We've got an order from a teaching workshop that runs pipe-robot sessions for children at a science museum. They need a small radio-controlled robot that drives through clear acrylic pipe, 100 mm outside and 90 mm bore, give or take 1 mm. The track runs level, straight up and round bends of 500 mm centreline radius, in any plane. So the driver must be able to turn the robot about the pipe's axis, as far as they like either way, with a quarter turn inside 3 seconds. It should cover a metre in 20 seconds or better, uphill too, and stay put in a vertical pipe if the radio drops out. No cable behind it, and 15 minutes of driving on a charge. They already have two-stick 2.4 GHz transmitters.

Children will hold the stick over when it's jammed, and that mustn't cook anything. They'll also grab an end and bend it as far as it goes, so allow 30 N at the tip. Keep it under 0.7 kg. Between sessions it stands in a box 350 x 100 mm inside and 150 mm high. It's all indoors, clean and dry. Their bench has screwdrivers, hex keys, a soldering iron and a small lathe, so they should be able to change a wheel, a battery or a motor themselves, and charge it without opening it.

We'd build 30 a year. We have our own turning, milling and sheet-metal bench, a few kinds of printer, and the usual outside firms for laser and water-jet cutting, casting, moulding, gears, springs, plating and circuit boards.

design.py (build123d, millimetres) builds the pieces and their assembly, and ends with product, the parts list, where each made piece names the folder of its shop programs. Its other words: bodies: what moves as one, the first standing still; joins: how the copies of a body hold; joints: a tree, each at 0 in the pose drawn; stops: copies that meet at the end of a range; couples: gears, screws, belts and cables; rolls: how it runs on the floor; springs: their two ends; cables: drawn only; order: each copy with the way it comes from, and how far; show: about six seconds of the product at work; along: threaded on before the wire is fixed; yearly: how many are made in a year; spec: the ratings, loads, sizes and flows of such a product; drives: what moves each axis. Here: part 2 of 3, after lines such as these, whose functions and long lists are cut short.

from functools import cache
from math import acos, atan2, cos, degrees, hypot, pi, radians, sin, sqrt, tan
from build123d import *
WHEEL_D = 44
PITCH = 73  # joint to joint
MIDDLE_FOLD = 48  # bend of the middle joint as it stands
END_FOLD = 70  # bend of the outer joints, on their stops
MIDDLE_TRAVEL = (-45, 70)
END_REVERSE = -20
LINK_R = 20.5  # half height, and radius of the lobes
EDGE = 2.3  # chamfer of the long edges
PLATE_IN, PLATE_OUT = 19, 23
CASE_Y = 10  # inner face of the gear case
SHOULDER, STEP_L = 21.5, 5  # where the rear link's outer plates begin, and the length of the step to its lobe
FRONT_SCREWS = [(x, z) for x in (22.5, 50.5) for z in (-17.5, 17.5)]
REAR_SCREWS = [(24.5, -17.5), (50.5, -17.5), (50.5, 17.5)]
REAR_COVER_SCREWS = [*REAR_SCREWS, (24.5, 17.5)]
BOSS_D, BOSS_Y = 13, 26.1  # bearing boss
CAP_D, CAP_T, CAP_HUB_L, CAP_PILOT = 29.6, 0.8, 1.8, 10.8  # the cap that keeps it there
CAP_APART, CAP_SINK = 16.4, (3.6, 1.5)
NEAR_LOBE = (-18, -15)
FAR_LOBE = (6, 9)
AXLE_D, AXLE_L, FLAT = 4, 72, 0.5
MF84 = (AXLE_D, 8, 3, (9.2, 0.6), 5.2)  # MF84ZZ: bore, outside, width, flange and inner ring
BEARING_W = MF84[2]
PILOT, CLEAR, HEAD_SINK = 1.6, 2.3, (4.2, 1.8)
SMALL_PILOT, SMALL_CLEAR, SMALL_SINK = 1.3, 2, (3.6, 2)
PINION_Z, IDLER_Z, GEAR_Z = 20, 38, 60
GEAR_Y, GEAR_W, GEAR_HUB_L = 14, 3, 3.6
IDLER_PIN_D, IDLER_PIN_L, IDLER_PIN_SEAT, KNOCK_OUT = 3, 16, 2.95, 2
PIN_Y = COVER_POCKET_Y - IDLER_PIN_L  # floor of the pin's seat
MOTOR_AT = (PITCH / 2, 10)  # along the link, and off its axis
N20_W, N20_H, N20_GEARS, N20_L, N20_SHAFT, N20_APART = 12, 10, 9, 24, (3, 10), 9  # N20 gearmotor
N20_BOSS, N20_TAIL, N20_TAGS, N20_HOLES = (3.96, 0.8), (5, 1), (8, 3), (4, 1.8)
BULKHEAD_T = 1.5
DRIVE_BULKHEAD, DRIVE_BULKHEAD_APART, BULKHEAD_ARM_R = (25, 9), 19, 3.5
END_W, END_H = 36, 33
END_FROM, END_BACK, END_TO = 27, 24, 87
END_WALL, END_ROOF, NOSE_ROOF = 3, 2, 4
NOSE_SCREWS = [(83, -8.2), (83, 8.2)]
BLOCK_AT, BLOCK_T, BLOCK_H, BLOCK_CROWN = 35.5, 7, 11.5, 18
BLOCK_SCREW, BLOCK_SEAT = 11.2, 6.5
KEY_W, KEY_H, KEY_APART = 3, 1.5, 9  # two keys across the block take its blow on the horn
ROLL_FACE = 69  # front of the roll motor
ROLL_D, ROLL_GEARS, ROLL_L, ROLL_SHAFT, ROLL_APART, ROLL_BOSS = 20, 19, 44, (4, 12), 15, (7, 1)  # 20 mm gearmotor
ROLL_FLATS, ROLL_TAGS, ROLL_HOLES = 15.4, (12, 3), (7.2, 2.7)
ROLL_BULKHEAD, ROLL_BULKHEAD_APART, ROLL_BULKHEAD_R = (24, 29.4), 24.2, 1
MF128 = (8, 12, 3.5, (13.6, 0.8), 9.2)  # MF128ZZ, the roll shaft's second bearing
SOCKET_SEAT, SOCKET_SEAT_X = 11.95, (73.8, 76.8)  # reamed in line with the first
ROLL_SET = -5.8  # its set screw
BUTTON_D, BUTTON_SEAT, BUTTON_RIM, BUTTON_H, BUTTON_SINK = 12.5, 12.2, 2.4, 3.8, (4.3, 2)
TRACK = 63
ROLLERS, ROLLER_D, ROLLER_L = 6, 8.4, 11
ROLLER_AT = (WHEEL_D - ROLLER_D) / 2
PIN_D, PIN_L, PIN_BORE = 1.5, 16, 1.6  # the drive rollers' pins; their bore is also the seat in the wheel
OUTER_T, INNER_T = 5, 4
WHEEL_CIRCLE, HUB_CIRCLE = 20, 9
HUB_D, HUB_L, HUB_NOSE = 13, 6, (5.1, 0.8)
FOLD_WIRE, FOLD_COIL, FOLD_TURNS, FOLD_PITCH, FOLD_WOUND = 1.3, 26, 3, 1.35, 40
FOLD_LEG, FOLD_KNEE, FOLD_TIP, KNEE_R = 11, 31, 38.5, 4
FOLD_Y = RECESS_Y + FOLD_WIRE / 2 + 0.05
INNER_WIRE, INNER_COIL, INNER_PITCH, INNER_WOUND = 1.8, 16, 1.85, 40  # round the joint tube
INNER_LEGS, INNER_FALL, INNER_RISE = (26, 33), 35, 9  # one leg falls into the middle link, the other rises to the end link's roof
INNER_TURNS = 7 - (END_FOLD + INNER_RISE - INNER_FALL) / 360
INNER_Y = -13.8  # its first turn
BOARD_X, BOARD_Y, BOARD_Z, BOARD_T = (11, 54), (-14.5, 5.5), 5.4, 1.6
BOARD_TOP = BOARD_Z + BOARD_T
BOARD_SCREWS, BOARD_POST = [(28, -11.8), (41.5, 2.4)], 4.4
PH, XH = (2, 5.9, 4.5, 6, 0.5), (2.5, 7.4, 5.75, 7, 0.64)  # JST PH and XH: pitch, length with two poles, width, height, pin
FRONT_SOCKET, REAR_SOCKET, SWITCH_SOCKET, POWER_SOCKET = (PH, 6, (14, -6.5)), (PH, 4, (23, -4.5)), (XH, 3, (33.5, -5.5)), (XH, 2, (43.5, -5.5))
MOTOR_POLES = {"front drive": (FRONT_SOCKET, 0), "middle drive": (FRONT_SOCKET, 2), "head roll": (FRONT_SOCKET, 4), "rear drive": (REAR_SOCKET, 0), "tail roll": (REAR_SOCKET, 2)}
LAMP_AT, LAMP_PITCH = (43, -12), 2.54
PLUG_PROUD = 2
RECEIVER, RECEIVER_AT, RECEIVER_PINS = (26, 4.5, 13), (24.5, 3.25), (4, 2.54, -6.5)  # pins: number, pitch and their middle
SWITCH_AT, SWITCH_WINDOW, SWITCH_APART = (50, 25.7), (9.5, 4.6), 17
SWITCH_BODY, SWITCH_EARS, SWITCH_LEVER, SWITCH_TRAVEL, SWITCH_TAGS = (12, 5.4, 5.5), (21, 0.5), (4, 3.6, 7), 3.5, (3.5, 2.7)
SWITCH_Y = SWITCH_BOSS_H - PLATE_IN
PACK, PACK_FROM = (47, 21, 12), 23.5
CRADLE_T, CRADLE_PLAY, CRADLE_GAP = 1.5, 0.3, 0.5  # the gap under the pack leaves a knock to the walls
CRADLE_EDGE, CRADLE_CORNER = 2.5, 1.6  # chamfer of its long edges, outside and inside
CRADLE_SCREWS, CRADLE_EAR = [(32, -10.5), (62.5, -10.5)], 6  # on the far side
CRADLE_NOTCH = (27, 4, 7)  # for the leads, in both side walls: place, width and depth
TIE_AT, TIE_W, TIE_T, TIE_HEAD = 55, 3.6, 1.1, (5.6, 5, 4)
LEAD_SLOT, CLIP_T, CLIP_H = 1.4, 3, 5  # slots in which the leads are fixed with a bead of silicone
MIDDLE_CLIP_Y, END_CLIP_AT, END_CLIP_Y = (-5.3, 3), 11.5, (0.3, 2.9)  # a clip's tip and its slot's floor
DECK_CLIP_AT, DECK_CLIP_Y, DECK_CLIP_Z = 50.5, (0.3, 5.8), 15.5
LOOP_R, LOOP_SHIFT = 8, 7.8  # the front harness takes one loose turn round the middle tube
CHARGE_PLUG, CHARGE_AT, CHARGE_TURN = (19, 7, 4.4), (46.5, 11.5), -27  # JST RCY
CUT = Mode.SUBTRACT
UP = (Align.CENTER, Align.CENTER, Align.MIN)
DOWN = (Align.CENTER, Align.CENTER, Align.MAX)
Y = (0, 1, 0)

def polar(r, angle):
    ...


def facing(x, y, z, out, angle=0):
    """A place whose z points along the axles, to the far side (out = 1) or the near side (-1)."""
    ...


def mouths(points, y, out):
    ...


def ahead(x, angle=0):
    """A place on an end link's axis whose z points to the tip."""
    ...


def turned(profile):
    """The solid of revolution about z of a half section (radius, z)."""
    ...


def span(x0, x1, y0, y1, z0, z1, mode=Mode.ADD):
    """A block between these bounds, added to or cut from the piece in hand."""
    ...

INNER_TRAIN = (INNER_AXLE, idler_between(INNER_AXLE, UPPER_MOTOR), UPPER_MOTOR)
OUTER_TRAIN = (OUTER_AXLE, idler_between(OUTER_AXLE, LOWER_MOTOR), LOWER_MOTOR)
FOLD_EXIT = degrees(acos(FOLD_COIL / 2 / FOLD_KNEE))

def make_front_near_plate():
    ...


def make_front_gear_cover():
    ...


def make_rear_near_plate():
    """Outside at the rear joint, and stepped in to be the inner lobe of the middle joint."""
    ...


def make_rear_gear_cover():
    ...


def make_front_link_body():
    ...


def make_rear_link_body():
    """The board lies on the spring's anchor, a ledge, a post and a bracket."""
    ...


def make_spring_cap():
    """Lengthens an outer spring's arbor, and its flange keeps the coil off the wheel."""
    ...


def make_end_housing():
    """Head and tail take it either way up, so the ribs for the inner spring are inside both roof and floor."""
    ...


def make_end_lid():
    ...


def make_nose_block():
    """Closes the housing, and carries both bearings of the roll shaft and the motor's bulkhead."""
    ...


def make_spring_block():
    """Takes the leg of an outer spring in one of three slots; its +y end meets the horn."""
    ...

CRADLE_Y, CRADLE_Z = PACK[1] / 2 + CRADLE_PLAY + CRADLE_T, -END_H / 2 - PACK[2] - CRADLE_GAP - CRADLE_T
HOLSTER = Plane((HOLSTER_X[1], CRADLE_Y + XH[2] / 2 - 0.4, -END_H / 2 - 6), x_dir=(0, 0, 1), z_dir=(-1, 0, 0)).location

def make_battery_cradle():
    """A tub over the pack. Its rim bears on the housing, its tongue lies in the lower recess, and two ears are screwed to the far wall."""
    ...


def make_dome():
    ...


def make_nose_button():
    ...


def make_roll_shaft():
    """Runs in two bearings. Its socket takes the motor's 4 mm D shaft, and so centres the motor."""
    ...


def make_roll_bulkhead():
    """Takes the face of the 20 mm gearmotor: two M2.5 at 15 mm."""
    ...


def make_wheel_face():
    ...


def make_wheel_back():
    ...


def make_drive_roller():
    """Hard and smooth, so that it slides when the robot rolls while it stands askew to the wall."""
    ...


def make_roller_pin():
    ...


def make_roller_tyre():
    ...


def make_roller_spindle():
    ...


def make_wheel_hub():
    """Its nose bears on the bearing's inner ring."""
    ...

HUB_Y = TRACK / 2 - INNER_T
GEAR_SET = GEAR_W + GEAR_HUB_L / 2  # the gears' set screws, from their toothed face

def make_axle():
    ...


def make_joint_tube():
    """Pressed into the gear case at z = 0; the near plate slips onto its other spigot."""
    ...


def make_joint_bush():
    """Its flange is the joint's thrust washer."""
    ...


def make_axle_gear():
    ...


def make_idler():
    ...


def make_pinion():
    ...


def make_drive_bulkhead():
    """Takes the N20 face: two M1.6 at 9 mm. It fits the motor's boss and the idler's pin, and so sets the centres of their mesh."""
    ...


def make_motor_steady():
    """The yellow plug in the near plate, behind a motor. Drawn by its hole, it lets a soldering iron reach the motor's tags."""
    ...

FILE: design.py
# ---------------------------------------------------------------- springs

KNEE_TURN = 90 - FOLD_EXIT
KNEE_CUT = KNEE_R * tan(radians(KNEE_TURN / 2))


def wire_along(path, d):
    with BuildPart() as spring:
        with BuildSketch(Plane(path @ 0, z_dir=path % 0)):
            Circle(d / 2)
        sweep(path=path, transition=Transition.TRANSFORMED)
    return spring.part


def coil(diameter, pitch, turns, start, hand):
    """A helix about z from the angle start, in lengths of under one turn."""
    count = int(turns) + 1
    each = turns / count
    helix = Edge.make_helix(pitch, pitch * each, diameter / 2, lefthand=hand < 0)
    return [Location((0, 0, k * pitch * each), (0, 0, start + hand * 360 * k * each)) * helix for k in range(count)]


def fold_spring(hand):
    """The short leg lies in the side plate's groove, the long one in the block's slot; hand 1 is wound right-handed."""
    start, z = -hand * (FOLD_EXIT + 360 * FOLD_TURNS), FOLD_PITCH * FOLD_TURNS
    turns = coil(FOLD_COIL, FOLD_PITCH, FOLD_TURNS, start, hand)
    first, last = turns[0] @ 0, turns[-1] @ 1
    knee = Vector(FOLD_KNEE, 0, z)
    way = (knee - last).normalized()
    before, after = knee - way * KNEE_CUT, knee + Vector(KNEE_CUT, 0, 0)
    path = Wire([Edge.make_line(first + Vector(*polar(FOLD_LEG, start - hand * 90)), first), *turns, Edge.make_line(last, before),
                 Edge.make_tangent_arc(before, way, after), Edge.make_line(after, (FOLD_TIP, 0, z))])
    return wire_along(path, FOLD_WIRE)


def make_front_spring():
    return fold_spring(1)


def make_rear_spring():
    return fold_spring(-1)


def inner_start(hand):
    """The angle from the end link's axis at which an inner spring's coil begins."""
    return -hand * (90 + INNER_RISE + 360 * INNER_TURNS)


def inner_tips(hand):
    """The ends of an inner spring's falling and rising leg."""
    start, leaves = inner_start(hand), -hand * (90 + INNER_RISE)
    return (Vector(*polar(INNER_COIL / 2, start)) + Vector(*polar(INNER_LEGS[0], start - hand * 90)),
            Vector(*polar(INNER_COIL / 2, leaves), INNER_PITCH * INNER_TURNS) + Vector(*polar(INNER_LEGS[1], leaves + hand * 90)))


def inner_spring(hand):
    """Lies round the joint tube, and folds the end link the same way as the outer spring."""
    turns, (falling, rising) = coil(INNER_COIL, INNER_PITCH, INNER_TURNS, inner_start(hand), hand), inner_tips(hand)
    return wire_along(Wire([Edge.make_line(falling, turns[0] @ 0), *turns, Edge.make_line(turns[-1] @ 1, rising)]), INNER_WIRE)


def make_front_inner_spring():
    return inner_spring(-1)


def make_rear_inner_spring():
    return inner_spring(1)


# ---------------------------------------------------------------- driver board


def pins(pitch, poles):
    return [(k - (poles - 1) / 2) * pitch for k in range(poles)]


def socket_pins(socket):
    kind, poles, (x, y) = socket
    return [(x, y + pin) for pin in pins(kind[0], poles)]


SOCKETS = [FRONT_SOCKET, REAR_SOCKET, SWITCH_SOCKET, POWER_SOCKET]
RECEIVER_LEGS = [RECEIVER_PINS[2] + pin for pin in pins(RECEIVER_PINS[1], RECEIVER_PINS[0])]
BOARD_HOLE = 2.2


def make_driver_board():
    with BuildPart() as board:
        with BuildSketch():
            with Locations((BOARD_X[0], BOARD_Y[0])):
                Rectangle(BOARD_X[1] - BOARD_X[0], BOARD_Y[1] - BOARD_Y[0], align=Align.MIN)
            with Locations(*BOARD_SCREWS):
                Circle(BOARD_HOLE / 2, mode=CUT)
            for socket in SOCKETS:
                with Locations(*socket_pins(socket)):
                    Circle(0.5 if socket[0] is XH else 0.375, mode=CUT)
            with Locations(*[(RECEIVER_AT[0] + x, RECEIVER_AT[1]) for x in RECEIVER_LEGS]):
                Circle(0.5, mode=CUT)
            with Locations(*[(LAMP_AT[0] + x, LAMP_AT[1]) for x in pins(LAMP_PITCH, 2)]):
                Circle(0.45, mode=CUT)
        extrude(amount=BOARD_T)
    return board.part


# ---------------------------------------------------------------- bought parts

SOCKET_WALL, SOCKET_FLOOR, SOCKET_OFFSET = 0.5, 1.5, -0.55


def plug_outline(kind, poles, tight=0):
    """The plug's section, with the rib that keys it."""
    pitch, length, width = kind[:3]
    with BuildSketch() as outline:
        with Locations((0, SOCKET_OFFSET)):
            Rectangle(length + (poles - 2) * pitch - 2 * SOCKET_WALL + tight, width - 2 * SOCKET_WALL + tight)
            Rectangle(1, width / 2 - 0.2, align=(Align.CENTER, Align.MIN))
    return outline.sketch


def make_socket(kind, poles):
    pitch, length, width, height, pin = kind
    with BuildPart() as socket:
        with Locations((0, SOCKET_OFFSET)):
            Box(length + (poles - 2) * pitch, width, height, align=UP)
        extrude(Plane.XY.offset(SOCKET_FLOOR) * plug_outline(kind, poles), height, mode=CUT)
        with Locations(*[(x, 0) for x in pins(pitch, poles)]):
            Box(pin, pin, 3.4, align=DOWN)
    return socket.part


def make_plug(kind, poles):
    with BuildPart() as plug:
        extrude(Plane.XY.offset(SOCKET_FLOOR) * plug_outline(kind, poles, 0.04), kind[3] + PLUG_PROUD - SOCKET_FLOOR)
    return plug.part


def make_charge_plug():
    length, width, height = CHARGE_PLUG
    with BuildPart() as plug:
        Box(length, width, height, align=UP)
        chamfer(plug.edges().filter_by(Axis.X).group_by(Axis.Z)[-1], 0.7)
        span(-length / 2, -2, 0.7 - width / 2, width / 2 - 0.7, 0.7, height - 0.9, CUT)
    return plug.part


def make_receiver():
    with BuildPart() as receiver:
        Box(*RECEIVER, align=UP)
        fillet(receiver.edges().filter_by(Axis.Y), 1)
        with Locations(*[(x, 0) for x in RECEIVER_LEGS]):
            Box(0.64, 0.64, 3.4, align=DOWN)
    return receiver.part


def make_battery_pack():
    with BuildPart() as pack:
        Box(*PACK, align=(Align.MIN, Align.CENTER, Align.MAX))
        fillet(pack.edges().filter_by(Axis.X), 2)
    return pack.part


def make_cable_tie():
    """Drawn tight round the housing and the cradle, with its head on the far side."""
    w, h = END_W / 2, END_H / 2
    half = [(CRADLE_Y - CRADLE_EDGE, CRADLE_Z), (CRADLE_Y, CRADLE_Z + CRADLE_EDGE), (w, EDGE - h), (w, h - EDGE), (w - EDGE, h)]
    with BuildPart() as tie:
        with BuildSketch(Plane.YZ):
            inside = Polygon(*half, *[(-y, z) for y, z in half[::-1]], align=None)
            offset(amount=TIE_T)
            add(inside, mode=CUT)
        extrude(amount=TIE_W / 2, both=True)
        with Locations((0, w + TIE_HEAD[2] / 2, h - TIE_HEAD[1] / 2)):
            Box(TIE_HEAD[0], TIE_HEAD[2], TIE_HEAD[1])
    return tie.part


def make_switch_body():
    length, width, depth = SWITCH_BODY
    with BuildPart() as switch:
        Box(length, width, depth, align=DOWN)
        with BuildSketch():
            SlotOverall(SWITCH_EARS[0], width - 1)
            with GridLocations(SWITCH_APART, 0, 2, 1):
                Circle(SMALL_CLEAR / 2, mode=CUT)
        extrude(amount=-SWITCH_EARS[1])
        Box(SWITCH_LEVER[0] + SWITCH_TRAVEL, SWITCH_LEVER[1] + 0.1, 1, align=DOWN, mode=CUT)
        with Locations((0, 0, -1)):
            Box(SWITCH_LEVER[0] + SWITCH_TRAVEL + 1, SWITCH_LEVER[1] + 1, 1.6, align=DOWN, mode=CUT)
        with Locations(*[(k * SWITCH_TAGS[0], 0, -depth) for k in (-1, 0, 1)]):
            Box(0.5, 1.6, SWITCH_TAGS[1], align=DOWN)
    return switch.part


def make_switch_lever():
    with BuildPart() as lever:
        with Locations((0, 0, -1.05)):
            Box(*SWITCH_LEVER[:2], SWITCH_LEVER[2] + 1.05, align=UP)
            Box(SWITCH_LEVER[0] + 0.9, SWITCH_LEVER[1] + 0.9, 1.5, align=DOWN)
    return lever.part


def gearmotor_can(d, flats, start, end, tail, tags):
    """The motor behind a gearbox, with its rear boss and two solder tags; the one marked + is on +x."""
    with BuildPart() as can:
        with BuildSketch(Plane.XY.offset(-start)):
            Circle(d / 2)
            Rectangle(d + 1, flats, mode=Mode.INTERSECT)
        extrude(amount=start - end)
        with Locations((0, 0, -end)):
            Cylinder(tail[0] / 2, tail[1], align=DOWN)
            with GridLocations(tags[0], 0, 2, 1):
                Box(0.4, 1.8, tags[1], align=DOWN)
    return can.part


def make_drive_motor():
    with BuildPart() as motor:
        Box(N20_W, N20_H, N20_GEARS, align=DOWN)
        add(gearmotor_can(N20_W, N20_H, N20_GEARS, N20_L, N20_TAIL, N20_TAGS))
        Cylinder(N20_BOSS[0] / 2, N20_BOSS[1], align=UP)
        Cylinder(N20_SHAFT[0] / 2 + 0.02, 8, mode=CUT)
        with GridLocations(N20_APART, 0, 2, 1):
            Cylinder(0.8, 2.2, align=DOWN, mode=CUT)  # M1.6
    return motor.part


def make_roll_motor():
    with BuildPart() as motor:
        Cylinder(ROLL_D / 2, ROLL_GEARS, align=DOWN)
        add(gearmotor_can(ROLL_D, ROLL_FLATS, ROLL_GEARS, ROLL_L, (6, 1.5), ROLL_TAGS))
        Cylinder(ROLL_BOSS[0] / 2, ROLL_BOSS[1], align=UP)
        Cylinder(ROLL_SHAFT[0] / 2 + 0.02, 8, mode=CUT)
        with GridLocations(ROLL_APART, 0, 2, 1):
            Cylinder(1.25, 4, align=DOWN, mode=CUT)  # M2.5
    return motor.part


def make_d_shaft(d, length):
    with BuildPart() as shaft:
        with Locations((0, 0, -4)):
            Cylinder(d / 2, length + 4, align=UP)
        span(d / 2 - FLAT, d / 2, -d / 2, d / 2, 1.5, length, CUT)
    return shaft.part


def make_bearing_outer(size):
    _, d, width, (flange, t), ring = size
    hole = ring / 2 + 0.03
    return turned([(hole, t - width), (d / 2, t - width), (d / 2, 0), (flange / 2, 0), (flange / 2, t), (hole, t)])


def make_bearing_inner(size):
    d, _, width, (_, t), ring = size
    return turned([(d / 2, t - width), (ring / 2, t - width), (ring / 2, t), (d / 2, t)])


@cache
def make_screw(d, length, head, height, pointed=True):
    """A pan-head screw with a cross recess."""
    tip = (0.1 * d, 0.8 * d) if pointed else (0.38 * d, 0.12 * d)
    with BuildPart() as screw:
        add(turned([(0, -length), (tip[0], -length), (d / 2, tip[1] - length), (d / 2, 0), (head / 2, 0), (head / 2, height / 2), (0.43 * head, 0.8 * height), (0.31 * head, height), (0, height)]))
        with Locations(*[Location((0, 0, height), (0, 0, turn)) for turn in (45, 135)]):
            Box(0.52 * head, 0.13 * head, height / 2, align=DOWN, mode=CUT)
    return screw.part


def make_set_screw(d, length):
    with BuildPart() as screw:
        add(turned([(0, -length), (0.38 * d, -length), (d / 2, 0.12 * d - length), (d / 2, 0), (0, 0)]))
        with BuildSketch():
            RegularPolygon(0.25 * d, 6, major_radius=False)
        extrude(amount=-0.39 * length, mode=CUT)
    return screw.part


def make_idler_pin():
    with BuildPart() as pin:
        Cylinder(IDLER_PIN_D / 2, IDLER_PIN_L, align=UP)
        chamfer(pin.edges().filter_by(GeomType.CIRCLE), 0.3)
    return pin.part


# ---------------------------------------------------------------- where everything stands

SLOPE = MIDDLE_FOLD / 2
MIDDLE = (0, 0, WHEEL_D / 2 + PITCH * sin(radians(SLOPE)))
FRONT, REAR = Location(MIDDLE, (0, -SLOPE, 0)), Location(MIDDLE, (0, SLOPE, 0))
HEAD = FRONT * Location((-PITCH, 0, 0), (0, END_FOLD - 180, 0))
TAIL = REAR * Location((PITCH, 0, 0), (0, -END_FOLD, 0))
ENDS = [(HEAD, -1), (TAIL, 1)]  # each end link, and which way its z looks to the fold
SIDES = (-1, 1)

# Each wheel pair: its link, that link's sense along x, its gear train, the turn of a spoke and of the axle's flats
PAIRS = [(FRONT, -1, OUTER_TRAIN, -14 - SLOPE, 225), (FRONT, -1, INNER_TRAIN, 130 - SLOPE, -45), (REAR, 1, OUTER_TRAIN, 106 + SLOPE, 225)]
ROLL_TURNS = (51, 43)


def meshed(angle, centre, teeth, other_centre, other_teeth):
    """The turn of the other gear that puts a gap opposite this one's tooth."""
    way = degrees(atan2(other_centre[1] - centre[1], other_centre[0] - centre[0]))
    return way + 180 + 180 / other_teeth - (angle - way) * teeth / other_teeth


def set_screw_at(place, z, shaft_d, length):
    return place * Location((shaft_d / 2 - FLAT + length, 0, z), (0, 90, 0))


axles, axle_gears, idlers, idler_pins, pinions, drive_motors, drive_bulkheads, drive_shafts, steadies, tubes, bushes, wheels, hubs = ([] for _ in range(13))
for link, sense, train, spoke, flat in PAIRS:
    axle, idler, motor = ((sense * x, z) for x, z in train)
    idler_turn = meshed(spoke + flat, axle, GEAR_Z, idler, IDLER_Z)
    pinion_turn = meshed(idler_turn, idler, IDLER_Z, motor, PINION_Z)
    on = lambda at, y, out=1, angle=0: link * facing(at[0], y, at[1], out, angle)
    axles.append(on(axle, 0, 1, spoke + flat))
    axle_gears.append(on(axle, GEAR_Y, 1, spoke + flat))
    idlers.append(on(idler, GEAR_Y + GEAR_W, -1, idler_turn))
    idler_pins.append(on(idler, PIN_Y))
    pinions.append(on(motor, GEAR_Y, 1, pinion_turn))
    drive_motors.append(on(motor, CASE_Y))
    # The mirrored trains of the front link take the same bulkhead, turned over.
    drive_bulkheads.append(on(motor, CASE_Y + BULKHEAD_T * (sense > 0), -sense, 180 * (idler[0] < motor[0])))
    drive_shafts.append(on(motor, CASE_Y, 1, pinion_turn))
    steadies.append(on(motor, -PLATE_IN, -1))
    tubes.append(on(axle, CASE_Y, -1))
    bushes += [on(axle, NEAR_LOBE[0]), on(axle, FAR_LOBE[1], -1)]
    wheels += [on(axle, out * TRACK / 2, out, spoke) for out in SIDES]
    hubs += [on(axle, out * HUB_Y, out, spoke + flat) for out in SIDES]

ROLL_WHEEL = END_TO + TRACK / 2 - BOSS_Y
ROLL_HUB = ROLL_WHEEL - INNER_T
wheels += [end * ahead(ROLL_WHEEL, turn) for (end, _), turn in zip(ENDS, ROLL_TURNS)]
hubs += [end * ahead(ROLL_HUB, turn - 45) for (end, _), turn in zip(ENDS, ROLL_TURNS)]
bearings = [hub * Pos(0, 0, BOSS_Y - HUB_Y) for hub in hubs]
rollers = [wheel * Rot(0, 0, (k + 0.5) * 360 / ROLLERS) * Location((ROLLER_AT, 0, 0), (90, 0, 0)) for wheel in wheels for k in range(ROLLERS)]
drive_rollers, roll_rollers = rollers[:-2 * ROLLERS], rollers[-2 * ROLLERS:]
wheel_screws = [wheel * Location((*polar(WHEEL_CIRCLE / 2, k * 360 / ROLLERS), SMALL_SINK[1] - INNER_T), (180, 0, 0)) for wheel in wheels for k in range(ROLLERS)]
hub_screws = [wheel * Pos(*polar(HUB_CIRCLE / 2, 90 * k), OUTER_T) for wheel in wheels for k in range(4)]
roll_motors = [end * ahead(ROLL_FACE) for end, _ in ENDS]
roll_shafts = [hub * Pos(0, 0, -HUB_NOSE[1] - BEARING_W) for hub in hubs[-2:]]
socket_bearings = [end * ahead(SOCKET_SEAT_X[0]) * Rot(180, 0, 0) for end, _ in ENDS]
roll_motor_shafts = [hub * Pos(0, 0, ROLL_FACE - ROLL_HUB) for hub in hubs[-2:]]
domes = [wheel * Pos(0, 0, OUTER_T) for wheel in wheels[-2:]]
blocks = [end * facing(BLOCK_AT, -END_W / 2, 0, -1, 180 * (up < 0)) for end, up in ENDS]
front_spring, rear_spring = (end * facing(0, -FOLD_Y, 0, -1) for end, _ in ENDS)
front_inner, rear_inner = (end * facing(0, INNER_Y, 0, 1) for end, _ in ENDS)
caps = [link * facing(sense * PITCH, -BOSS_Y, 0, -1) for link, sense in ((FRONT, -1), (REAR, 1))]
switch = REAR * facing(SWITCH_AT[0], SWITCH_Y, SWITCH_AT[1], -1)
sockets = [REAR * Location((*at, BOARD_TOP), (0, 0, 90)) for _, _, at in SOCKETS]
pack = TAIL * Pos(PACK_FROM, 0, -END_H / 2)
balance_plug = TAIL * HOLSTER * Pos(0, -SOCKET_OFFSET, 0)
charge_plug = REAR * Location((*CHARGE_AT, LINK_R), (0, 0, CHARGE_TURN))

SEAT_Y = PLATE_OUT - HEAD_SINK[1]
plate_screws = [link * facing(sense * x, out * SEAT_Y, z, out) for link, sense, out, points in
                ((FRONT, -1, -1, FRONT_SCREWS), (FRONT, -1, 1, FRONT_SCREWS), (REAR, 1, -1, REAR_SCREWS), (REAR, 1, 1, REAR_COVER_SCREWS)) for x, z in points]
nose_screws = [end * facing(x, out * (END_W - END_WALL) / 2, z, out) for end, _ in ENDS for out in SIDES for x, z in NOSE_SCREWS]
block_screws = [block * Pos(0, way * BLOCK_SCREW, BLOCK_SEAT) for block in blocks for way in SIDES]
drive_bulkhead_screws = [motor * Pos(way * DRIVE_BULKHEAD_APART / 2, 0, BULKHEAD_T) for motor in drive_motors for way in SIDES]
cap_screws = [cap * Pos(way * CAP_APART / 2, 0, CAP_T - CAP_SINK[1]) for cap in caps for way in SIDES]
cradle_screws = [TAIL * place for place in mouths(CRADLE_SCREWS, END_W / 2 + CRADLE_T, 1)]
roll_bulkhead_screws = [motor * Location((0, way * ROLL_BULKHEAD_APART / 2, 0), (180, 0, 0)) for motor in roll_motors for way in SIDES]

if __name__ == "__main__":
    housing, lid, nose, block, dome, button = make_end_housing(), make_end_lid(), make_nose_block(), make_spring_block(), make_dome(), make_nose_button()
    face, back, tyre, spindle, hub = make_wheel_face(), make_wheel_back(), make_roller_tyre(), make_roller_spindle(), make_wheel_hub()
    axle, tube, bush, steady, pin = make_axle(), make_joint_tube(), make_joint_bush(), make_motor_steady(), make_idler_pin()
    axle_gear, idler, pinion, drive_bulkhead = make_axle_gear(), make_idler(), make_pinion(), make_drive_bulkhead()
    roll_shaft, roll_bulkhead = make_roll_shaft(), make_roll_bulkhead()
    drive_motor, drive_shaft, roll_motor, roll_motor_shaft = make_drive_motor(), make_d_shaft(*N20_SHAFT), make_roll_motor(), make_d_shaft(*ROLL_SHAFT)
    outer_ring, inner_ring, socket_outer, socket_inner = make_bearing_outer(MF84), make_bearing_inner(MF84), make_bearing_outer(MF128), make_bearing_inner(MF128)
    drive_roller, roller_pin, cap = make_drive_roller(), make_roller_pin(), make_spring_cap()
    hub_set, shaft_set, gear_set = make_set_screw(2.5, 4), make_set_screw(2.5, 3), make_set_screw(2, 3)
    assembly = Compound(children=[
        FRONT * make_front_link_body(),  # Front link body-1
        FRONT * make_front_near_plate(),  # Front near plate-1
        FRONT * make_front_gear_cover(),  # Front gear cover-1
        REAR * make_rear_link_body(),  # Rear link body-1
        REAR * make_rear_near_plate(),  # Rear near plate-1
        REAR * make_rear_gear_cover(),  # Rear gear cover-1
        *[end * housing for end, _ in ENDS],  # End housing
        *[end * lid for end, _ in ENDS],  # End lid
        *[end * nose for end, _ in ENDS],  # Nose block
        *[place * block for place in blocks],  # Spring block
        *[place * dome for place in domes],  # Dome
        *[place * Pos(0, 0, BUTTON_SEAT) * button for place in domes],  # Nose button
        *[place * face for place in wheels],  # Wheel face
        *[place * Rot(180, 0, 0) * back for place in wheels],  # Wheel back
        *[place * drive_roller for place in drive_rollers],  # Drive roller
        *[place * Pos(0, 0, -PIN_L / 2) * roller_pin for place in drive_rollers],  # Roller pin
        *[place * tyre for place in roll_rollers],  # Roller tyre
        *[place * spindle for place in roll_rollers],  # Roller spindle
        *[place * hub for place in hubs],  # Wheel hub
        *[place * axle for place in axles],  # Axle
        *[place * tube for place in tubes],  # Joint tube
        *[place * bush for place in bushes],  # Joint bush
        *[place * axle_gear for place in axle_gears],  # Axle gear
        *[place * idler for place in idlers],  # Idler
        *[place * pinion for place in pinions],  # Pinion
        *[place * pin for place in idler_pins],  # Idler pin
        *[place * drive_bulkhead for place in drive_bulkheads],  # Drive bulkhead
        *[place * steady for place in steadies],  # Motor steady
        *[place * drive_motor for place in drive_motors],  # Drive motor
        *[place * drive_shaft for place in drive_shafts],  # Drive motor shaft
        *[place * roll_shaft for place in roll_shafts],  # Roll shaft
        *[place * roll_bulkhead for place in roll_motors],  # Roll bulkhead
        *[place * roll_motor for place in roll_motors],  # Roll motor
        *[place * roll_motor_shaft for place in roll_motor_shafts],  # Roll motor shaft
        *[place * outer_ring for place in bearings],  # Bearing outer ring
        *[place * inner_ring for place in bearings],  # Bearing inner ring
        *[place * socket_outer for place in socket_bearings],  # Socket bearing outer ring
        *[place * socket_inner for place in socket_bearings],  # Socket bearing inner ring
        front_spring * make_front_spring(),  # Front spring-1
        rear_spring * make_rear_spring(),  # Rear spring-1
        front_inner * make_front_inner_spring(),  # Front inner spring-1
        rear_inner * make_rear_inner_spring(),  # Rear inner spring-1
        *[place * cap for place in caps],  # Spring cap
        REAR * Pos(0, 0, BOARD_Z) * make_driver_board(),  # Driver board-1
        sockets[0] * make_socket(*FRONT_SOCKET[:2]),  # Motor socket-1
        sockets[0] * make_plug(*FRONT_SOCKET[:2]),  # Motor plug-1
        sockets[1] * make_socket(*REAR_SOCKET[:2]),  # Rear motor socket-1
        sockets[1] * make_plug(*REAR_SOCKET[:2]),  # Rear motor plug-1
        sockets[2] * make_socket(*SWITCH_SOCKET[:2]),  # Switch socket-1
        sockets[2] * make_plug(*SWITCH_SOCKET[:2]),  # Switch plug-1
        sockets[3] * make_socket(*POWER_SOCKET[:2]),  # Power socket-1
        sockets[3] * make_plug(*POWER_SOCKET[:2]),  # Power plug-1
        REAR * Pos(*RECEIVER_AT, BOARD_TOP) * make_receiver(),  # Receiver-1
        switch * make_switch_body(),  # Main switch-1
        switch * Pos(-SWITCH_TRAVEL / 2, 0, 0) * make_switch_lever(),  # Switch lever-1
        charge_plug * make_charge_plug(),  # Charge plug-1
        pack * make_battery_pack(),  # Battery pack-1
        balance_plug * make_plug(XH, 3),  # Balance plug-1
        TAIL * make_battery_cradle(),  # Battery cradle-1
        TAIL * Pos(TIE_AT, 0, 0) * make_cable_tie(),  # Cable tie-1
        *[place * make_screw(2, 8, 3.8, 1.66) for place in plate_screws],  # Plate screw
        *[place * make_screw(2, 8, 3.8, 1.66) for place in nose_screws],  # Nose screw
        *[place * make_screw(2, 16, 3.8, 1.66) for place in block_screws],  # Block screw
        *[place * make_screw(2, 6, 3.8, 1.66) for place in drive_bulkhead_screws],  # Drive bulkhead screw
        *[place * make_screw(2, 8, 3.8, 1.66) for place in roll_bulkhead_screws],  # Roll bulkhead screw
        *[REAR * Pos(*at, BOARD_TOP) * make_screw(2, 6, 3.8, 1.66) for at in BOARD_SCREWS],  # Board screw
        *[place * make_screw(2, 6, 3.8, 1.66) for place in cradle_screws],  # Cradle screw
        *[place * make_screw(1.7, 6, 3.2, 1.41) for place in cap_screws],  # Cap screw
        *[switch * Location((way * SWITCH_APART / 2, 0, -SWITCH_EARS[1]), (180, 0, 0)) * make_screw(1.7, 6, 3.2, 1.41) for way in SIDES],  # Switch screw
        *[place * make_screw(1.7, 6, 3.2, 1.41) for place in wheel_screws],  # Wheel screw
        *[place * make_screw(2, 8, 4, 1.6, False) for place in hub_screws],  # Hub screw
        *[place * Pos(0, 0, BUTTON_SEAT + BUTTON_H - BUTTON_SINK[1]) * make_screw(2, 8, 4, 1.6, False) for place in domes],  # Dome screw
        *[place * Pos(way * N20_APART / 2, 0, BULKHEAD_T) * make_screw(1.6, 3, 3.2, 1.3, False) for place in drive_motors for way in SIDES],  # Drive motor screw
        *[place * Pos(way * ROLL_APART / 2, 0, BULKHEAD_T) * make_screw(2.5, 5, 5, 2.1, False) for place in roll_motors for way in SIDES],  # Roll motor screw
        *[set_screw_at(place, HUB_L / 2, AXLE_D, 4) * hub_set for place in hubs],  # Hub set screw
        *[set_screw_at(place, ROLL_SET, ROLL_SHAFT[0], 3) * shaft_set for place in roll_shafts],  # Shaft set screw
        *[set_screw_at(place, GEAR_SET, AXLE_D, 3) * gear_set for place in axle_gears],  # Gear set screw
        *[set_screw_at(place, GEAR_SET, N20_SHAFT[0], 3) * gear_set for place in pinions],  # Pinion set screw
    ])


# ---------------------------------------------------------------- the product


def named(piece, *numbers):
    return [f"{piece}-{n}" for n in numbers]


def share(piece, k, each):
    """The k-th set, counted from 0, of a piece that comes so many at a time."""
    return named(piece, *range(k * each + 1, (k + 1) * each + 1))


def point(place, *at):
    return [round(v, 3) for v in (place * Pos(*at)).position]


def way(place, *along):
    return [round(v, 5) for v in (place * Pos(*along)).position - place.position]


def made(folder, material, finish):
    return {"folder": folder, "material": material, "finish": finish}


def printed(folder):
    return made(folder, "PA12", "#e9e9e4 plastic")


def bought(name, material, finish, grams, **more):
    return {"bought": name, "material": material, "finish": finish, "grams": grams, **more}


def tapped(d, pitch, *holes):
    return [{"male": False, "d": d, "pitch": pitch, "from": list(start), "to": list(end)} for start, end in holes]


N20 = "micro metal gear motor N20 high power with 100 nF capacitor, 6 V, 250:1, 120 rpm, 0.06 N m, stall 1.6 A"
ROLL_MOTOR = "spur gear motor 20 mm with 100 nF capacitor, 6 V, 250:1, 58 rpm, 0.15 N m, stall 1.6 A"
BEARING = "flanged ball bearing MF84ZZ 4 x 8 x 3"
SOCKET_BEARING = "flanged ball bearing MF128ZZ 8 x 12 x 3.5"
SWITCH = "panel slide switch SPDT, 3 A 30 V DC"
pieces = {
    "Front link body": printed("front_link_body"), "Front near plate": printed("front_near_plate"), "Front gear cover": printed("front_gear_cover"),
    "Rear link body": printed("rear_link_body"), "Rear near plate": printed("rear_near_plate"), "Rear gear cover": printed("rear_gear_cover"),
    "End housing": printed("end_housing"), "End lid": printed("end_lid"), "Nose block": printed("nose_block"), "Spring block": printed("spring_block"),
    "Wheel face": printed("wheel_face"), "Wheel back": printed("wheel_back"), "Spring cap": printed("spring_cap"),
    "Battery cradle": made("battery_cradle", "PA12", "dark grey plastic"),
    "Drive roller": made("drive_roller", "acetal (POM)", "black plastic"),
    "Dome": made("dome", "acetal (POM)", "#f4f3e8 plastic"),
    "Nose button": made("nose_button", "acetal (POM)", "#f4f3e8 plastic"),
    "Roller tyre": made("roller_tyre", "rubber NBR", "black rubber"),
    "Roller spindle": made("roller_spindle", "aluminium 7075-T6", "aluminium"),
    "Wheel hub": made("wheel_hub", "aluminium 6061-T6", "aluminium"),
    "Axle": made("axle", "stainless steel 303", "stainless steel"),
    "Joint tube": made("joint_tube", "aluminium 6061-T6", "aluminium"),
    "Joint bush": made("joint_bush", "acetal (POM)", "white plastic"),
    "Axle gear": made("axle_gear", "aluminium 7075-T6", "aluminium"),
    "Idler": made("idler", "brass C360", "brass"),
    "Pinion": made("pinion", "stainless steel 303", "stainless steel"),
    "Drive bulkhead": made("drive_bulkhead", "aluminium 5052-H32", "aluminium"),
    "Roll bulkhead": made("roll_bulkhead", "aluminium 5052-H32", "aluminium"),
    "Motor steady": made("motor_steady", "acetal (POM)", "#d2b41e plastic"),
    "Roll shaft": made("roll_shaft", "stainless steel 303", "stainless steel"),
    "Front spring": made("front_spring", "spring steel", "steel"),
    "Rear spring": made("rear_spring", "spring steel", "steel"),
    "Front inner spring": made("front_inner_spring", "spring steel", "steel"),
    "Rear inner spring": made("rear_inner_spring", "spring steel", "steel"),
    "Driver board": made("driver_board", "FR4", "black plastic"),
    "Drive motor": bought(N20, "steel", "zinc steel", 8.5, threads=tapped(1.6, 0.35, *[((x, 0, 0), (x, 0, -2.2)) for x in (-N20_APART / 2, N20_APART / 2)])),
    "Drive motor shaft": bought(N20, "steel", "steel", 0.7),
    "Roll motor": bought(ROLL_MOTOR, "steel", "zinc steel", 42, threads=tapped(2.5, 0.45, *[((x, 0, 0), (x, 0, -4)) for x in (-ROLL_APART / 2, ROLL_APART / 2)])),
    "Roll motor shaft": bought(ROLL_MOTOR, "steel", "steel", 1.3),
    "Bearing outer ring": bought(BEARING, "steel", "steel", 0.45), "Bearing inner ring": bought(BEARING, "steel", "steel", 0.2),

    "Socket bearing outer ring": bought(SOCKET_BEARING, "steel", "steel", 0.7), "Socket bearing inner ring": bought(SOCKET_BEARING, "steel", "steel", 0.4),
    "Motor socket": bought("JST PH socket B6B-PH-K, 2 A", "PA66", "black plastic", 0.3), "Motor plug": bought("JST PH plug PHR-6, 2 A", "PA66", "grey plastic", 0.3),
    "Rear motor socket": bought("JST PH socket B4B-PH-K, 2 A", "PA66", "black plastic", 0.2), "Rear motor plug": bought("JST PH plug PHR-4, 2 A", "PA66", "grey plastic", 0.2),
    "Switch socket": bought("JST XH socket B3B-XH-A, 3 A", "PA66", "black plastic", 0.3), "Switch plug": bought("JST XH plug XHP-3, 3 A", "PA66", "black plastic", 0.3),
    "Power socket": bought("JST XH socket B2B-XH-A, 3 A", "PA66", "black plastic", 0.2), "Power plug": bought("JST XH plug XHP-2, 3 A", "PA66", "black plastic", 0.2),
    "Balance plug": bought("JST XH plug XHP-3, 3 A", "PA66", "white plastic", 0.3),
    "Receiver": bought("radio receiver 2.4 GHz, 4 channels, 5 V 30 mA, with failsafe, built-in aerial and solder pins", "ABS", "black plastic", 2.5),
    "Main switch": bought(SWITCH, "steel", "zinc steel", 1.2), "Switch lever": bought(SWITCH, "POM", "white plastic", 0.15),
    "Charge plug": bought("JST RCY plug, 2 poles, 3 A", "PA66", "#e02318 plastic", 0.5),
    "Battery pack": bought("lithium polymer battery 2S, 7.4 V, 400 mAh, with protection board (trips at 3.5 A, and by its own thermistor), flying leads and balance lead",
                           "plastic", "dark grey plastic", 22),
    "Cable tie": bought("cable tie 3.6 x 200, nylon, 180 N", "pa66", "black plastic", 0.8, flexible=True),
    **{piece: {"bought": size} for piece, size in {
        "Idler pin": "ISO2338 3x16", "Roller pin": "ISO2338 1.5x16", "Cap screw": "TAPPING 1.7x6", "Cradle screw": "TAPPING 2x6",
        "Plate screw": "TAPPING 2x8", "Nose screw": "TAPPING 2x8", "Block screw": "TAPPING 2x16", "Drive bulkhead screw": "TAPPING 2x6",
        "Roll bulkhead screw": "TAPPING 2x8", "Board screw": "TAPPING 2x6", "Switch screw": "TAPPING 1.7x6", "Wheel screw": "TAPPING 1.7x6", "Hub screw": "ISO7045 M2x8",
        "Dome screw": "ISO7045 M2x8", "Drive motor screw": "ISO7045 M1.6x3", "Roll motor screw": "ISO7045 M2.5x5", "Hub set screw": "ISO4026 M2.5x4",
        "Shaft set screw": "ISO4026 M2.5x3", "Gear set screw": "ISO4026 M2x3", "Pinion set screw": "ISO4026 M2x3"}.items()},
}

PAIR_NAMES, END_NAMES = ("front", "middle", "rear"), ("head", "tail")
CARRIERS = ("front link", "front link", "rear link")
WHEEL_BODIES = [f"{name} wheels" for name in PAIR_NAMES for _ in SIDES] + [f"{name} roll wheel" for name in END_NAMES]
CONNECTORS = [(f"{name} socket-1", f"{name} plug-1") for name in ("Motor", "Rear motor", "Switch", "Power")]
SOLDERED = [*(socket for socket, _ in CONNECTORS), "Receiver-1"]
ROLLER_COPIES = [[f"Drive roller-{n}"] for n in range(1, len(drive_rollers) + 1)] + [[f"Roller spindle-{n}", f"Roller tyre-{n}"] for n in range(1, len(roll_rollers) + 1)]


def wheel_copies(k):
    return [*(f"{piece}-{k + 1}" for piece in ("Wheel face", "Wheel back", "Wheel hub", "Hub set screw", "Bearing inner ring")), *share("Wheel screw", k, ROLLERS), *share("Hub screw", k, 4),
            *(share("Roller pin", k, ROLLERS) if k * ROLLERS < len(drive_rollers) else [])]


bodies = {"front link": ["Front link body-1"], "rear link": [
    *(f"{piece}-1" for piece in ("Rear link body", "Rear near plate", "Rear gear cover", "Rear spring", "Rear inner spring", "Driver board", "Receiver", "Main switch", "Charge plug")),
    *(f"{piece}-3" for piece in ("Joint tube", "Idler pin", "Drive bulkhead", "Motor steady", "Drive motor")), *named("Joint bush", 3, 4), *named("Bearing outer ring", 5, 6),
    *share("Drive motor screw", 2, 2), *share("Drive bulkhead screw", 2, 2), *named("Plate screw", *range(9, 16)), *named("Board screw", 1, 2), *named("Switch screw", 1, 2),
    "Spring cap-2", *share("Cap screw", 1, 2), *(copy for pair in CONNECTORS for copy in pair)], "switch": ["Switch lever-1"]}
joints = [
    # The middle joint is free. The outer springs fold it through the wall, so all their force goes by the roll wheels; on a floor the end links balance it.
    {"name": "middle joint", "type": "hinge", "on": "front link", "moves": "rear link", "at": list(MIDDLE), "axis": [0, 1, 0], "range": [bend - MIDDLE_FOLD for bend in MIDDLE_TRAVEL], "lifted": True,
     "holds_by": "load"},
    {"name": "front joint", "type": "hinge", "on": "front link", "moves": "head", "at": point(HEAD, 0, 0, 0), "axis": [0, 1, 0], "range": [END_REVERSE - END_FOLD, 0], "lifted": True},
    {"name": "rear joint", "type": "hinge", "on": "rear link", "moves": "tail", "at": point(TAIL, 0, 0, 0), "axis": [0, -1, 0], "range": [END_REVERSE - END_FOLD, 0], "lifted": True},
    {"name": "main switch", "type": "slide", "on": "rear link", "moves": "switch", "at": point(switch, 0, 0, 0), "axis": way(switch, 1, 0, 0), "range": [0, SWITCH_TRAVEL]},
]
stops = [
    *({"joint": "middle joint", "at": bend - MIDDLE_FOLD, "between": ["Rear near plate-1", "Front near plate-1"]} for bend in MIDDLE_TRAVEL),
    # At the reverse stop of an outer joint a second lug, in the far lobe, takes half the load.
    {"joint": "front joint", "at": 0, "between": ["Spring block-1", "Front near plate-1"]}, {"joint": "front joint", "at": END_REVERSE - END_FOLD, "between": ["End lid-1", "Front near plate-1"]},
    {"joint": "rear joint", "at": 0, "between": ["Spring block-2", "Rear near plate-1"]}, {"joint": "rear joint", "at": END_REVERSE - END_FOLD, "between": ["End lid-2", "Rear near plate-1"]},
]
couples, drives = [], []


def spins(name, on, place, axis, copies):
    bodies[name] = copies
    joints.append({"name": name, "type": "hinge", "on": on, "moves": name, "at": point(place, 0, 0, 0), "axis": axis})


for k, (name, link) in enumerate(zip(PAIR_NAMES, CARRIERS)):
    n = k + 1
    spins(f"{name} wheels", link, axles[k], list(Y), [f"Axle-{n}", f"Axle gear-{n}", f"Gear set screw-{n}", *wheel_copies(2 * k), *wheel_copies(2 * k + 1)])
    spins(f"{name} idler", link, idlers[k], list(Y), [f"Idler-{n}"])
    spins(f"{name} pinion", link, pinions[k], list(Y), [f"Pinion-{n}", f"Drive motor shaft-{n}", f"Pinion set screw-{n}"])
    couples += [{"follows": f"{name} idler", "drive": f"{name} wheels", "ratio": -GEAR_Z / IDLER_Z, "between": [f"Idler-{n}", f"Axle gear-{n}"]},
                {"follows": f"{name} pinion", "drive": f"{name} idler", "ratio": -IDLER_Z / PINION_Z, "between": [f"Pinion-{n}", f"Idler-{n}"]}]
    # 0.06 N m and 120 rpm through 3:1 at 90%; the peak is what the 0.56 A of the motor's own bridge gives
    drives.append({"joint": f"{name} wheels", "by": [f"Drive motor-{n}", f"Drive motor shaft-{n}"], "rated": 0.16, "peak": 0.25, "speed": 240})
for k, (name, (end, _)) in enumerate(zip(END_NAMES, ENDS)):
    n = k + 1
    bodies[name] = [*(f"{piece}-{n}" for piece in ("End housing", "End lid", "Nose block", "Spring block", "Roll motor", "Roll bulkhead")), f"Bearing outer ring-{n + 6}", *share("Joint bush", 2 * k, 2),
                    f"Socket bearing outer ring-{n}", *share("Nose screw", k, 4), *share("Block screw", k, 2), *share("Roll motor screw", k, 2), *share("Roll bulkhead screw", k, 2)]
    spins(f"{name} roll wheel", name, wheels[6 + k], way(end, 1, 0, 0),
          [*(f"{piece}-{n}" for piece in ("Roll shaft", "Roll motor shaft", "Shaft set screw", "Socket bearing inner ring", "Dome", "Nose button", "Dome screw")), *wheel_copies(6 + k)])
    drives.append({"joint": f"{name} roll wheel", "by": [f"Roll motor-{n}", f"Roll motor shaft-{n}"], "rated": 0.15, "peak": 0.22, "speed": 348})  # direct; the peak is at its bridge's 0.65 A
bodies["tail"] += ["Battery pack-1", "Balance plug-1", "Battery cradle-1", *named("Cradle screw", 1, 2), "Cable tie-1"]
for k, place in enumerate(rollers):
    spins(f"roller {k + 1}", WHEEL_BODIES[k // ROLLERS], place, way(place, 0, 0, 1), ROLLER_COPIES[k])

BUSH_SEATS = ["End lid-1", "End housing-1", "Rear near plate-1", "Rear link body-1", "End lid-2", "End housing-2"]
BEARING_SEATS = [*["Front near plate-1", "Front gear cover-1"] * 2, "Rear near plate-1", "Rear gear cover-1", "Nose block-1", "Nose block-2"]
LINK_NAMES = ("Front", "Front", "Rear")
joins = [
    *([f"Joint bush-{n}", seat, "press"] for n, seat in enumerate(BUSH_SEATS, 1)),
    *([f"Bearing outer ring-{n}", seat, "press"] for n, seat in enumerate(BEARING_SEATS, 1)),
    *([f"{piece}-{n}", f"{link} {seat}-1", "press"] for n, link in enumerate(LINK_NAMES, 1) for piece, seat in (("Joint tube", "link body"), ("Idler pin", "link body"), ("Motor steady", "near plate"))),
    *([f"Socket bearing {ring} ring-{n}", f"{seat}-{n}", how] for n in (1, 2) for ring, seat, how in (("outer", "Nose block", "press"), ("inner", "Roll shaft", "glue"))),
    *([f"Roller tyre-{n}", f"Roller spindle-{n}", "overmould"] for n in range(1, len(roll_rollers) + 1)),
    *([copy, "Driver board-1", "solder"] for copy in SOLDERED),
    *([plug, socket, "press"] for socket, plug in [*CONNECTORS, ("Battery cradle-1", "Balance plug-1")]),  # friction latches, which a finger pulls apart
    ["Battery pack-1", "End housing-2", "glue"],  # double-sided tape
    ["Cable tie-1", "End housing-2", "tie"], ["Cable tie-1", "Battery cradle-1", "tie"],
]

FOLD_ROOT = (Vector(*polar(FOLD_COIL / 2, FOLD_EXIT + 360 * FOLD_TURNS)) + Vector(*polar(FOLD_LEG, FOLD_EXIT + 360 * FOLD_TURNS + 90)))
springs = [
    {"copy": "Front spring-1", "from": ["front link", point(front_spring, FOLD_ROOT.X, -FOLD_ROOT.Y, 0)], "to": ["head", point(front_spring, FOLD_TIP, 0, FOLD_PITCH * FOLD_TURNS)]},
    {"copy": "Rear spring-1", "from": ["rear link", point(rear_spring, FOLD_ROOT.X, FOLD_ROOT.Y, 0)], "to": ["tail", point(rear_spring, FOLD_TIP, 0, FOLD_PITCH * FOLD_TURNS)]},
    *({"copy": f"{name} inner spring-1", "from": [link, point(place, *inner_tips(hand)[0])], "to": [end, point(place, *inner_tips(hand)[1])]}
      for name, link, end, place, hand in (("Front", "front link", "head", front_inner, -1), ("Rear", "rear link", "tail", rear_inner, 1))),
]

# Order of assembly
NEAR, FAR = [0, -1, 0], [0, 1, 0]


def put(copies, along=None, travel=30):
    step = {"put": [copies] if isinstance(copies, str) else copies}
    return {**step, "from": along, "travel": travel} if along else step


def group(name, steps, along, travel):
    return [{"group": name, "steps": steps}, put(f"@{name}", along, travel)]


def bearing_steps(n, along):
    return put([f"Bearing outer ring-{n}", f"Bearing inner ring-{n}"], along, 10)


def wheel_steps(k):
    """Hub, then the wheel built aside with greased pins or spindles, then its four screws."""
    n, out, back = k + 1, way(wheels[k], 0, 0, 1), way(wheels[k], 0, 0, -1)
    steps = [put(f"Wheel face-{n}")]
    for r in range(k * ROLLERS + 1, n * ROLLERS + 1):
        # A tyre is moulded on its spindle, not slid on
        core, barrel = [f"Roller pin-{r}", *ROLLER_COPIES[r - 1]][-2:]
        steps += group(f"roller {r}", [put(core), put(barrel, way(rollers[r - 1], 0, 0, 1), PIN_L)], back, 12)
    steps += [put(f"Wheel back-{n}", back, 12), put(share("Wheel screw", k, ROLLERS), back, 12)]
    return [put(f"Wheel hub-{n}", out, 25), put(f"Hub set screw-{n}", way(hubs[k], 1, 0, 0), 6), *group(f"wheel {n}", steps, out, 25), put(share("Hub screw", k, 4), out, 12)]


def drive_steps(k):
    n = k + 1
    unit = [put([f"Drive motor-{n}", f"Drive motor shaft-{n}"]), put(f"Drive bulkhead-{n}", FAR, 15), put(share("Drive motor screw", k, 2), FAR, 15),
            put(f"Pinion-{n}", FAR, 15), put(f"Pinion set screw-{n}", way(pinions[k], 1, 0, 0), 6)]
    return [put(f"Joint tube-{n}", NEAR, 40), put(f"Idler pin-{n}", FAR, 20), *group(f"drive {n}", unit, FAR, 45), put(share("Drive bulkhead screw", k, 2), FAR, 20)]


def axle_steps(k):
    """The gears and the idler's pin are greased."""
    n = k + 1
    steps = [put(f"Axle-{n}"), put(f"Axle gear-{n}", FAR, 30), put(f"Gear set screw-{n}", way(axles[k], 1, 0, 0), 6)]
    return [*group(f"axle {n}", steps, FAR, 70), put(f"Idler-{n}", FAR, 15)]


def end_steps(k):
    """The shaft goes into its bearings first and centres the motor; only then is the bulkhead screwed down.
    The bushes get damping grease, and the inner spring's falling leg is pressed down into its slot as the link goes home."""
    n, tip, root = k + 1, way(ENDS[k][0], 1, 0, 0), way(ENDS[k][0], -1, 0, 0)
    motor = [put([f"Roll motor-{n}", f"Roll motor shaft-{n}"]), put(f"Roll bulkhead-{n}", tip, 15), put(share("Roll motor screw", k, 2), tip, 15)]
    unit = [put(f"Nose block-{n}"), bearing_steps(n + 6, tip), put(f"Roll shaft-{n}", root, 40), put([f"Socket bearing outer ring-{n}", f"Socket bearing inner ring-{n}"], root, 10),
            *group(f"roll motor {n}", motor, root, 20), put(f"Shaft set screw-{n}", way(roll_shafts[k], 1, 0, 0), 14), put(share("Roll bulkhead screw", k, 2), root, 55)]
    nose = share("Nose screw", k, 4)
    steps = [put(f"End housing-{n}"), put(f"Joint bush-{4 * k + 2}", FAR, 15), *group(f"roll unit {n}", unit, tip, 70), put(nose[2:], FAR, 12),
             put(f"{('Front', 'Rear')[k]} inner spring-1", NEAR, 25),
             *group(f"lid {n}", [put(f"End lid-{n}"), put(f"Joint bush-{4 * k + 1}", NEAR, 10)], NEAR, 15), put(nose[:2], NEAR, 12)]
    return group(f"end link {n}", steps, NEAR, 50)


def spring_steps(k):
    """The block slides along the spring's leg, and drops with its keys into the lid."""
    return [put(f"{('Front', 'Rear')[k]} spring-1", NEAR, 15), put(f"Spring cap-{k + 1}", NEAR, 10), put(share("Cap screw", k, 2), NEAR, 12),
            {"put": [f"Spring block-{k + 1}"], "path": [[0, -KEY_H - 0.1, 0], way(ENDS[k][0], 12, 0, 0), [0, -20, 0]]}, put(share("Block screw", k, 2), NEAR, 20)]


def dome_steps(k):
    """The screw, like all in metal, goes in with thread locker."""
    return [put(f"{piece}-{k + 1}", way(ENDS[k][0], 1, 0, 0), 20) for piece in ("Dome", "Nose button", "Dome screw")]


BAY, UNDER_TAIL = way(REAR, 0, 0, 1), way(TAIL, 0, 0, -1)
rear_link = [put("Rear link body-1"), put("Joint bush-4", FAR, 20), *drive_steps(2)]
# The board goes in last, with its receiver, through the open bay, and comes out the same way.
bay = [{"group": "board", "steps": [put("Driver board-1"), put(SOLDERED, BAY, 10)]}, {"put": ["@board"], "path": [way(REAR, 0, 0, 3.5), way(REAR, -11, 0, 0), way(REAR, 0, 0, 30)]},
       put(named("Board screw", 1, 2), BAY, 30), put([plug for _, plug in CONNECTORS], BAY, 25)]
battery = [put("Battery pack-1", UNDER_TAIL, 15), put("Battery cradle-1", UNDER_TAIL, 25), put(named("Cradle screw", 1, 2), FAR, 12),
           put("Balance plug-1", way(TAIL, -1, 0, 0), 8), {"put": ["Cable tie-1"], "in_place": "tied"}]
rear_plate = [put("Rear near plate-1"), put("Joint bush-3", NEAR, 12), bearing_steps(5, NEAR), put("Motor steady-3", NEAR, 12), put(["Main switch-1", "Switch lever-1"], FAR, 15),
              put(named("Switch screw", 1, 2), FAR, 12)]
front_plate = [put("Front near plate-1"), bearing_steps(1, NEAR), bearing_steps(3, NEAR), put(named("Motor steady", 1, 2), NEAR, 12)]
order = [
    put("Front link body-1"), *drive_steps(0), *drive_steps(1), *group("rear link", rear_link, NEAR, 50), *end_steps(0), *end_steps(1),
    *group("rear plate", rear_plate, NEAR, 25), put(named("Plate screw", 9, 10, 11), NEAR, 12),
    *group("front plate", front_plate, NEAR, 25), put(share("Plate screw", 0, 4), NEAR, 12), *axle_steps(0), *axle_steps(1), *axle_steps(2),
    *group("front cover", [put("Front gear cover-1"), bearing_steps(2, FAR), bearing_steps(4, FAR)], FAR, 25), put(share("Plate screw", 1, 4), FAR, 12),
    *group("rear cover", [put("Rear gear cover-1"), bearing_steps(6, FAR)], FAR, 25), put(named("Plate screw", 12, 13, 14, 15), FAR, 12),
    *spring_steps(0), *spring_steps(1), *(step for k in range(len(wheels)) for step in wheel_steps(k)), *dome_steps(0), *dome_steps(1),
    *battery, *bay, put("Charge plug-1", BAY, 30),
]

# Wiring. Points are given in each link's own axes
LINKS = {"front link": FRONT, "rear link": REAR, "head": HEAD, "tail": TAIL}
RED, BLACK, WHITE = "#c4283c plastic", "black plastic", "white plastic"
RISE, FALL = (0, 0, 1), (0, 0, -1)


def wire(d, colour, *runs):
    """A wire through runs of (link, station, ...); a station is a point, or a point and the wire's heading there."""
    stations = [(link, *(s if len(s) == 2 else (s, None))) for link, *run in runs for s in run]
    spots = [Vector(point(LINKS[link], *at)) for link, at, _ in stations]
    through = []
    for k, (link, _, heading) in enumerate(stations):
        chords = [(b - a).normalized() for a, b in zip(spots[max(k - 1, 0):k + 1], spots[max(k - 1, 0) + 1:k + 2])]
        along = Vector(way(LINKS[link], *heading)) if heading else sum(chords, Vector())
        through.append([link, list(spots[k]), [round(v, 4) for v in along.normalized()]])
    return {"d": d, "finish": colour, "through": through}


def plug_top(socket, pole):
    x, y = socket_pins(socket)[pole]
    return x - SOCKET_OFFSET, y, BOARD_TOP + socket[0][3] + PLUG_PROUD


def motor_pole(motor, pole):
    socket, first = MOTOR_POLES[motor]
    return plug_top(socket, first + pole)


LEAD_PITCH = 1.2
MIDDLE_LANES = [MIDDLE_CLIP_Y[0] + 1.1 + LEAD_PITCH * k for k in range(FRONT_SOCKET[1])]
END_LANES, PACK_LANES = (1, 2.2), (3.6, 5)  # beyond the inner spring


def round_middle(motor, pole):
    """From the front harness's plug once round the middle tube, in a turn that widens as the joint opens, and through the front link's clip."""
    (x, y, z), lane = motor_pole(motor, pole), MIDDLE_LANES[MOTOR_POLES[motor][1] + pole]
    first, last, steps = 135, 525, 9
    turn = []
    for k in range(steps + 1):
        angle = first + (last - first) * k / steps - (MIDDLE_FOLD if 2 * k > steps else 0)
        (u, w), (du, dw) = polar(LOOP_R, angle), polar(1, angle + 90)
        turn.append(((u, lane - LOOP_SHIFT * (1 - k / steps), w), (du, LOOP_SHIFT / LOOP_R / radians(last - first), dw)))
    return (("rear link", ((x, y, z), RISE), ((x - 4.6, (2 * y + lane - LOOP_SHIFT) / 3, z + 4.6), (-1, 0, 0)), *turn[:steps // 2 + 1]),
            ("front link", *turn[steps // 2 + 1:], *(((x, lane, -CLIP_H / 2), (-1, 0, 0)) for x in (0.5 - SHOULDER, -SHOULDER - CLIP_T - 0.5))))


def deck_clip(lane):
    return [((x, lane, DECK_CLIP_Z), (1, 0, 0)) for x in (DECK_CLIP_AT - 0.5, DECK_CLIP_AT + CLIP_T + 0.5)]


def to_roll_motor(pole):
    return *(((x, END_LANES[pole], 0), (1, 0, 0)) for x in (END_CLIP_AT - 0.5, END_CLIP_AT + CLIP_T + 0.5)), ((ROLL_TAG_X + 0.5, 0.9, PLUS[pole] * ROLL_TAGS[0] / 2), (0.5, -0.1, PLUS[pole]))


# Every red lead goes to its motor's + tag, which lies toward the tail on the drive motors and toward the end link's z on the roll motors.
POLES, PLUS = ((0, RED), (1, BLACK)), (1, -1)
TAG_Y = CASE_Y - N20_L - N20_TAGS[1] + 0.6
ROLL_TAG_X = ROLL_FACE - ROLL_L - ROLL_TAGS[1]
motor_wires = []
for pole, colour in POLES:
    tag, lane = PLUS[pole] * N20_TAGS[0] / 2, END_LANES[pole]
    for motor, up in (("front drive", -1), ("middle drive", 1)):
        motor_wires.append(wire(1, colour, *round_middle(motor, pole), ("front link", ((tag - MOTOR_AT[0] + 2, TAG_Y + 6, up * 1.2), (-0.3, -1, 0)),
                                                                        ((tag - MOTOR_AT[0], TAG_Y, up * (MOTOR_AT[1] - 0.9)), (0, 0, up)))))
    # Leads pass under an outer joint, where they are longest at the fold and slacken as it opens.
    motor_wires.append(wire(1, colour, *round_middle("head roll", pole), ("front link", (-40, lane, -1), (-58, lane, -4), (-70, lane, -9)),
                            ("head", (1, lane, 9), (6.2, lane, 3.8), *to_roll_motor(pole))))
    x, y, z = motor_pole("tail roll", pole)
    motor_wires.append(wire(1, colour, ("rear link", ((x, y, z), RISE), ((x + 5, lane - 2.2, z + 4.2), (1, 0.1, 0)), (39, lane - 2, z + 3), *deck_clip(lane), (59.5, lane, 9), (62.5, lane, -3), (71, lane, -9)),
                            ("tail", (1, lane, -9), (6.2, lane, -3.8), *to_roll_motor(pole))))
    x, y, z = motor_pole("rear drive", pole)
    over = Vector(10 - 4 * pole, TAG_Y - 0.4 - y, 0)  # a half circle, and down beside the board
    motor_wires.append(wire(1, colour, ("rear link", ((x, y, z), RISE), ((x + over.X / 2, y + over.Y / 2, z + over.length / 2 - 1), tuple(over)), ((x + over.X, y + over.Y, z - 1), FALL),
                                        ((MOTOR_AT[0] + tag, TAG_Y, 0.9 - MOTOR_AT[1]), FALL))))

SWITCH_OFF, SWITCH_COMMON, SWITCH_ON = ((SWITCH_AT[0] + k * SWITCH_TAGS[0], SWITCH_Y + SWITCH_BODY[2] + SWITCH_TAGS[1] - 0.5, SWITCH_AT[1] - 0.8) for k in (-1, 0, 1))
CHARGE_BACK = Vector(*polar(CHARGE_PLUG[0] / 2, CHARGE_TURN))


def from_pack(pole):
    """The pack's leads leave the cradle's notch, hang in a slack loop under the rear joint, and are fixed in the clip under the deck."""
    lane, (x, y, z), out = PACK_LANES[pole], plug_top(POWER_SOCKET, pole), -END_H / 2 - 4 + 1.5 * pole
    loop = [((CRADLE_NOTCH[0], -PACK[1] / 2, out), (0, -1, 0)), ((CRADLE_NOTCH[0] + 5.5, -16.5, out), (1, 0, 0)), ((38 + 1.5 * pole, -16, -25), FALL),
            ((31.5, -14.8, -29.5 - 1.5 * pole), (-1, 0, 0)), (22, -14, -27.5 - 1.5 * pole)]
    return (("tail", *loop, (15, lane - 9, -23), (8, lane - 1, -16), (0, lane, -11.5)),
            ("rear link", (69, lane, -11), (61.5, lane, -3), (59.5, lane, 9), *[(at, (-1, 0, 0)) for at, _ in deck_clip(lane)[::-1]],
             ((x - 1 + 1.5 * pole, (y + lane) / 2, z + 5.6 - 1.2 * pole), (-0.1, -1, 0)), ((x, y, z), FALL)))


def to_switch(pole, tag):
    x, y, z = plug_top(SWITCH_SOCKET, pole)
    return "rear link", ((x, y, z), RISE), ((x + 6, y, z + 6), (1, 0, 0.2)), (tag, (1, -0.9, 0.2))


def charge_loop(apart):
    """The loop that stands over the bay, and ends in the red plug."""
    return [(25.5, apart - 5, 21), (16.5, apart - 2, 31), (11, apart + 3, 46), (12.5, apart + 8, 62), (24.5, apart + 11, 73), (42, apart + 12, 70.5), (57, apart + 11, 56), (64, apart + 8, 39), (62.5, apart + 5, 27.5),
            ((CHARGE_AT[0] + CHARGE_BACK.X, CHARGE_AT[1] + CHARGE_BACK.Y + apart, LINK_R + CHARGE_PLUG[2] / 2), (-CHARGE_BACK.X, -CHARGE_BACK.Y, 0))]
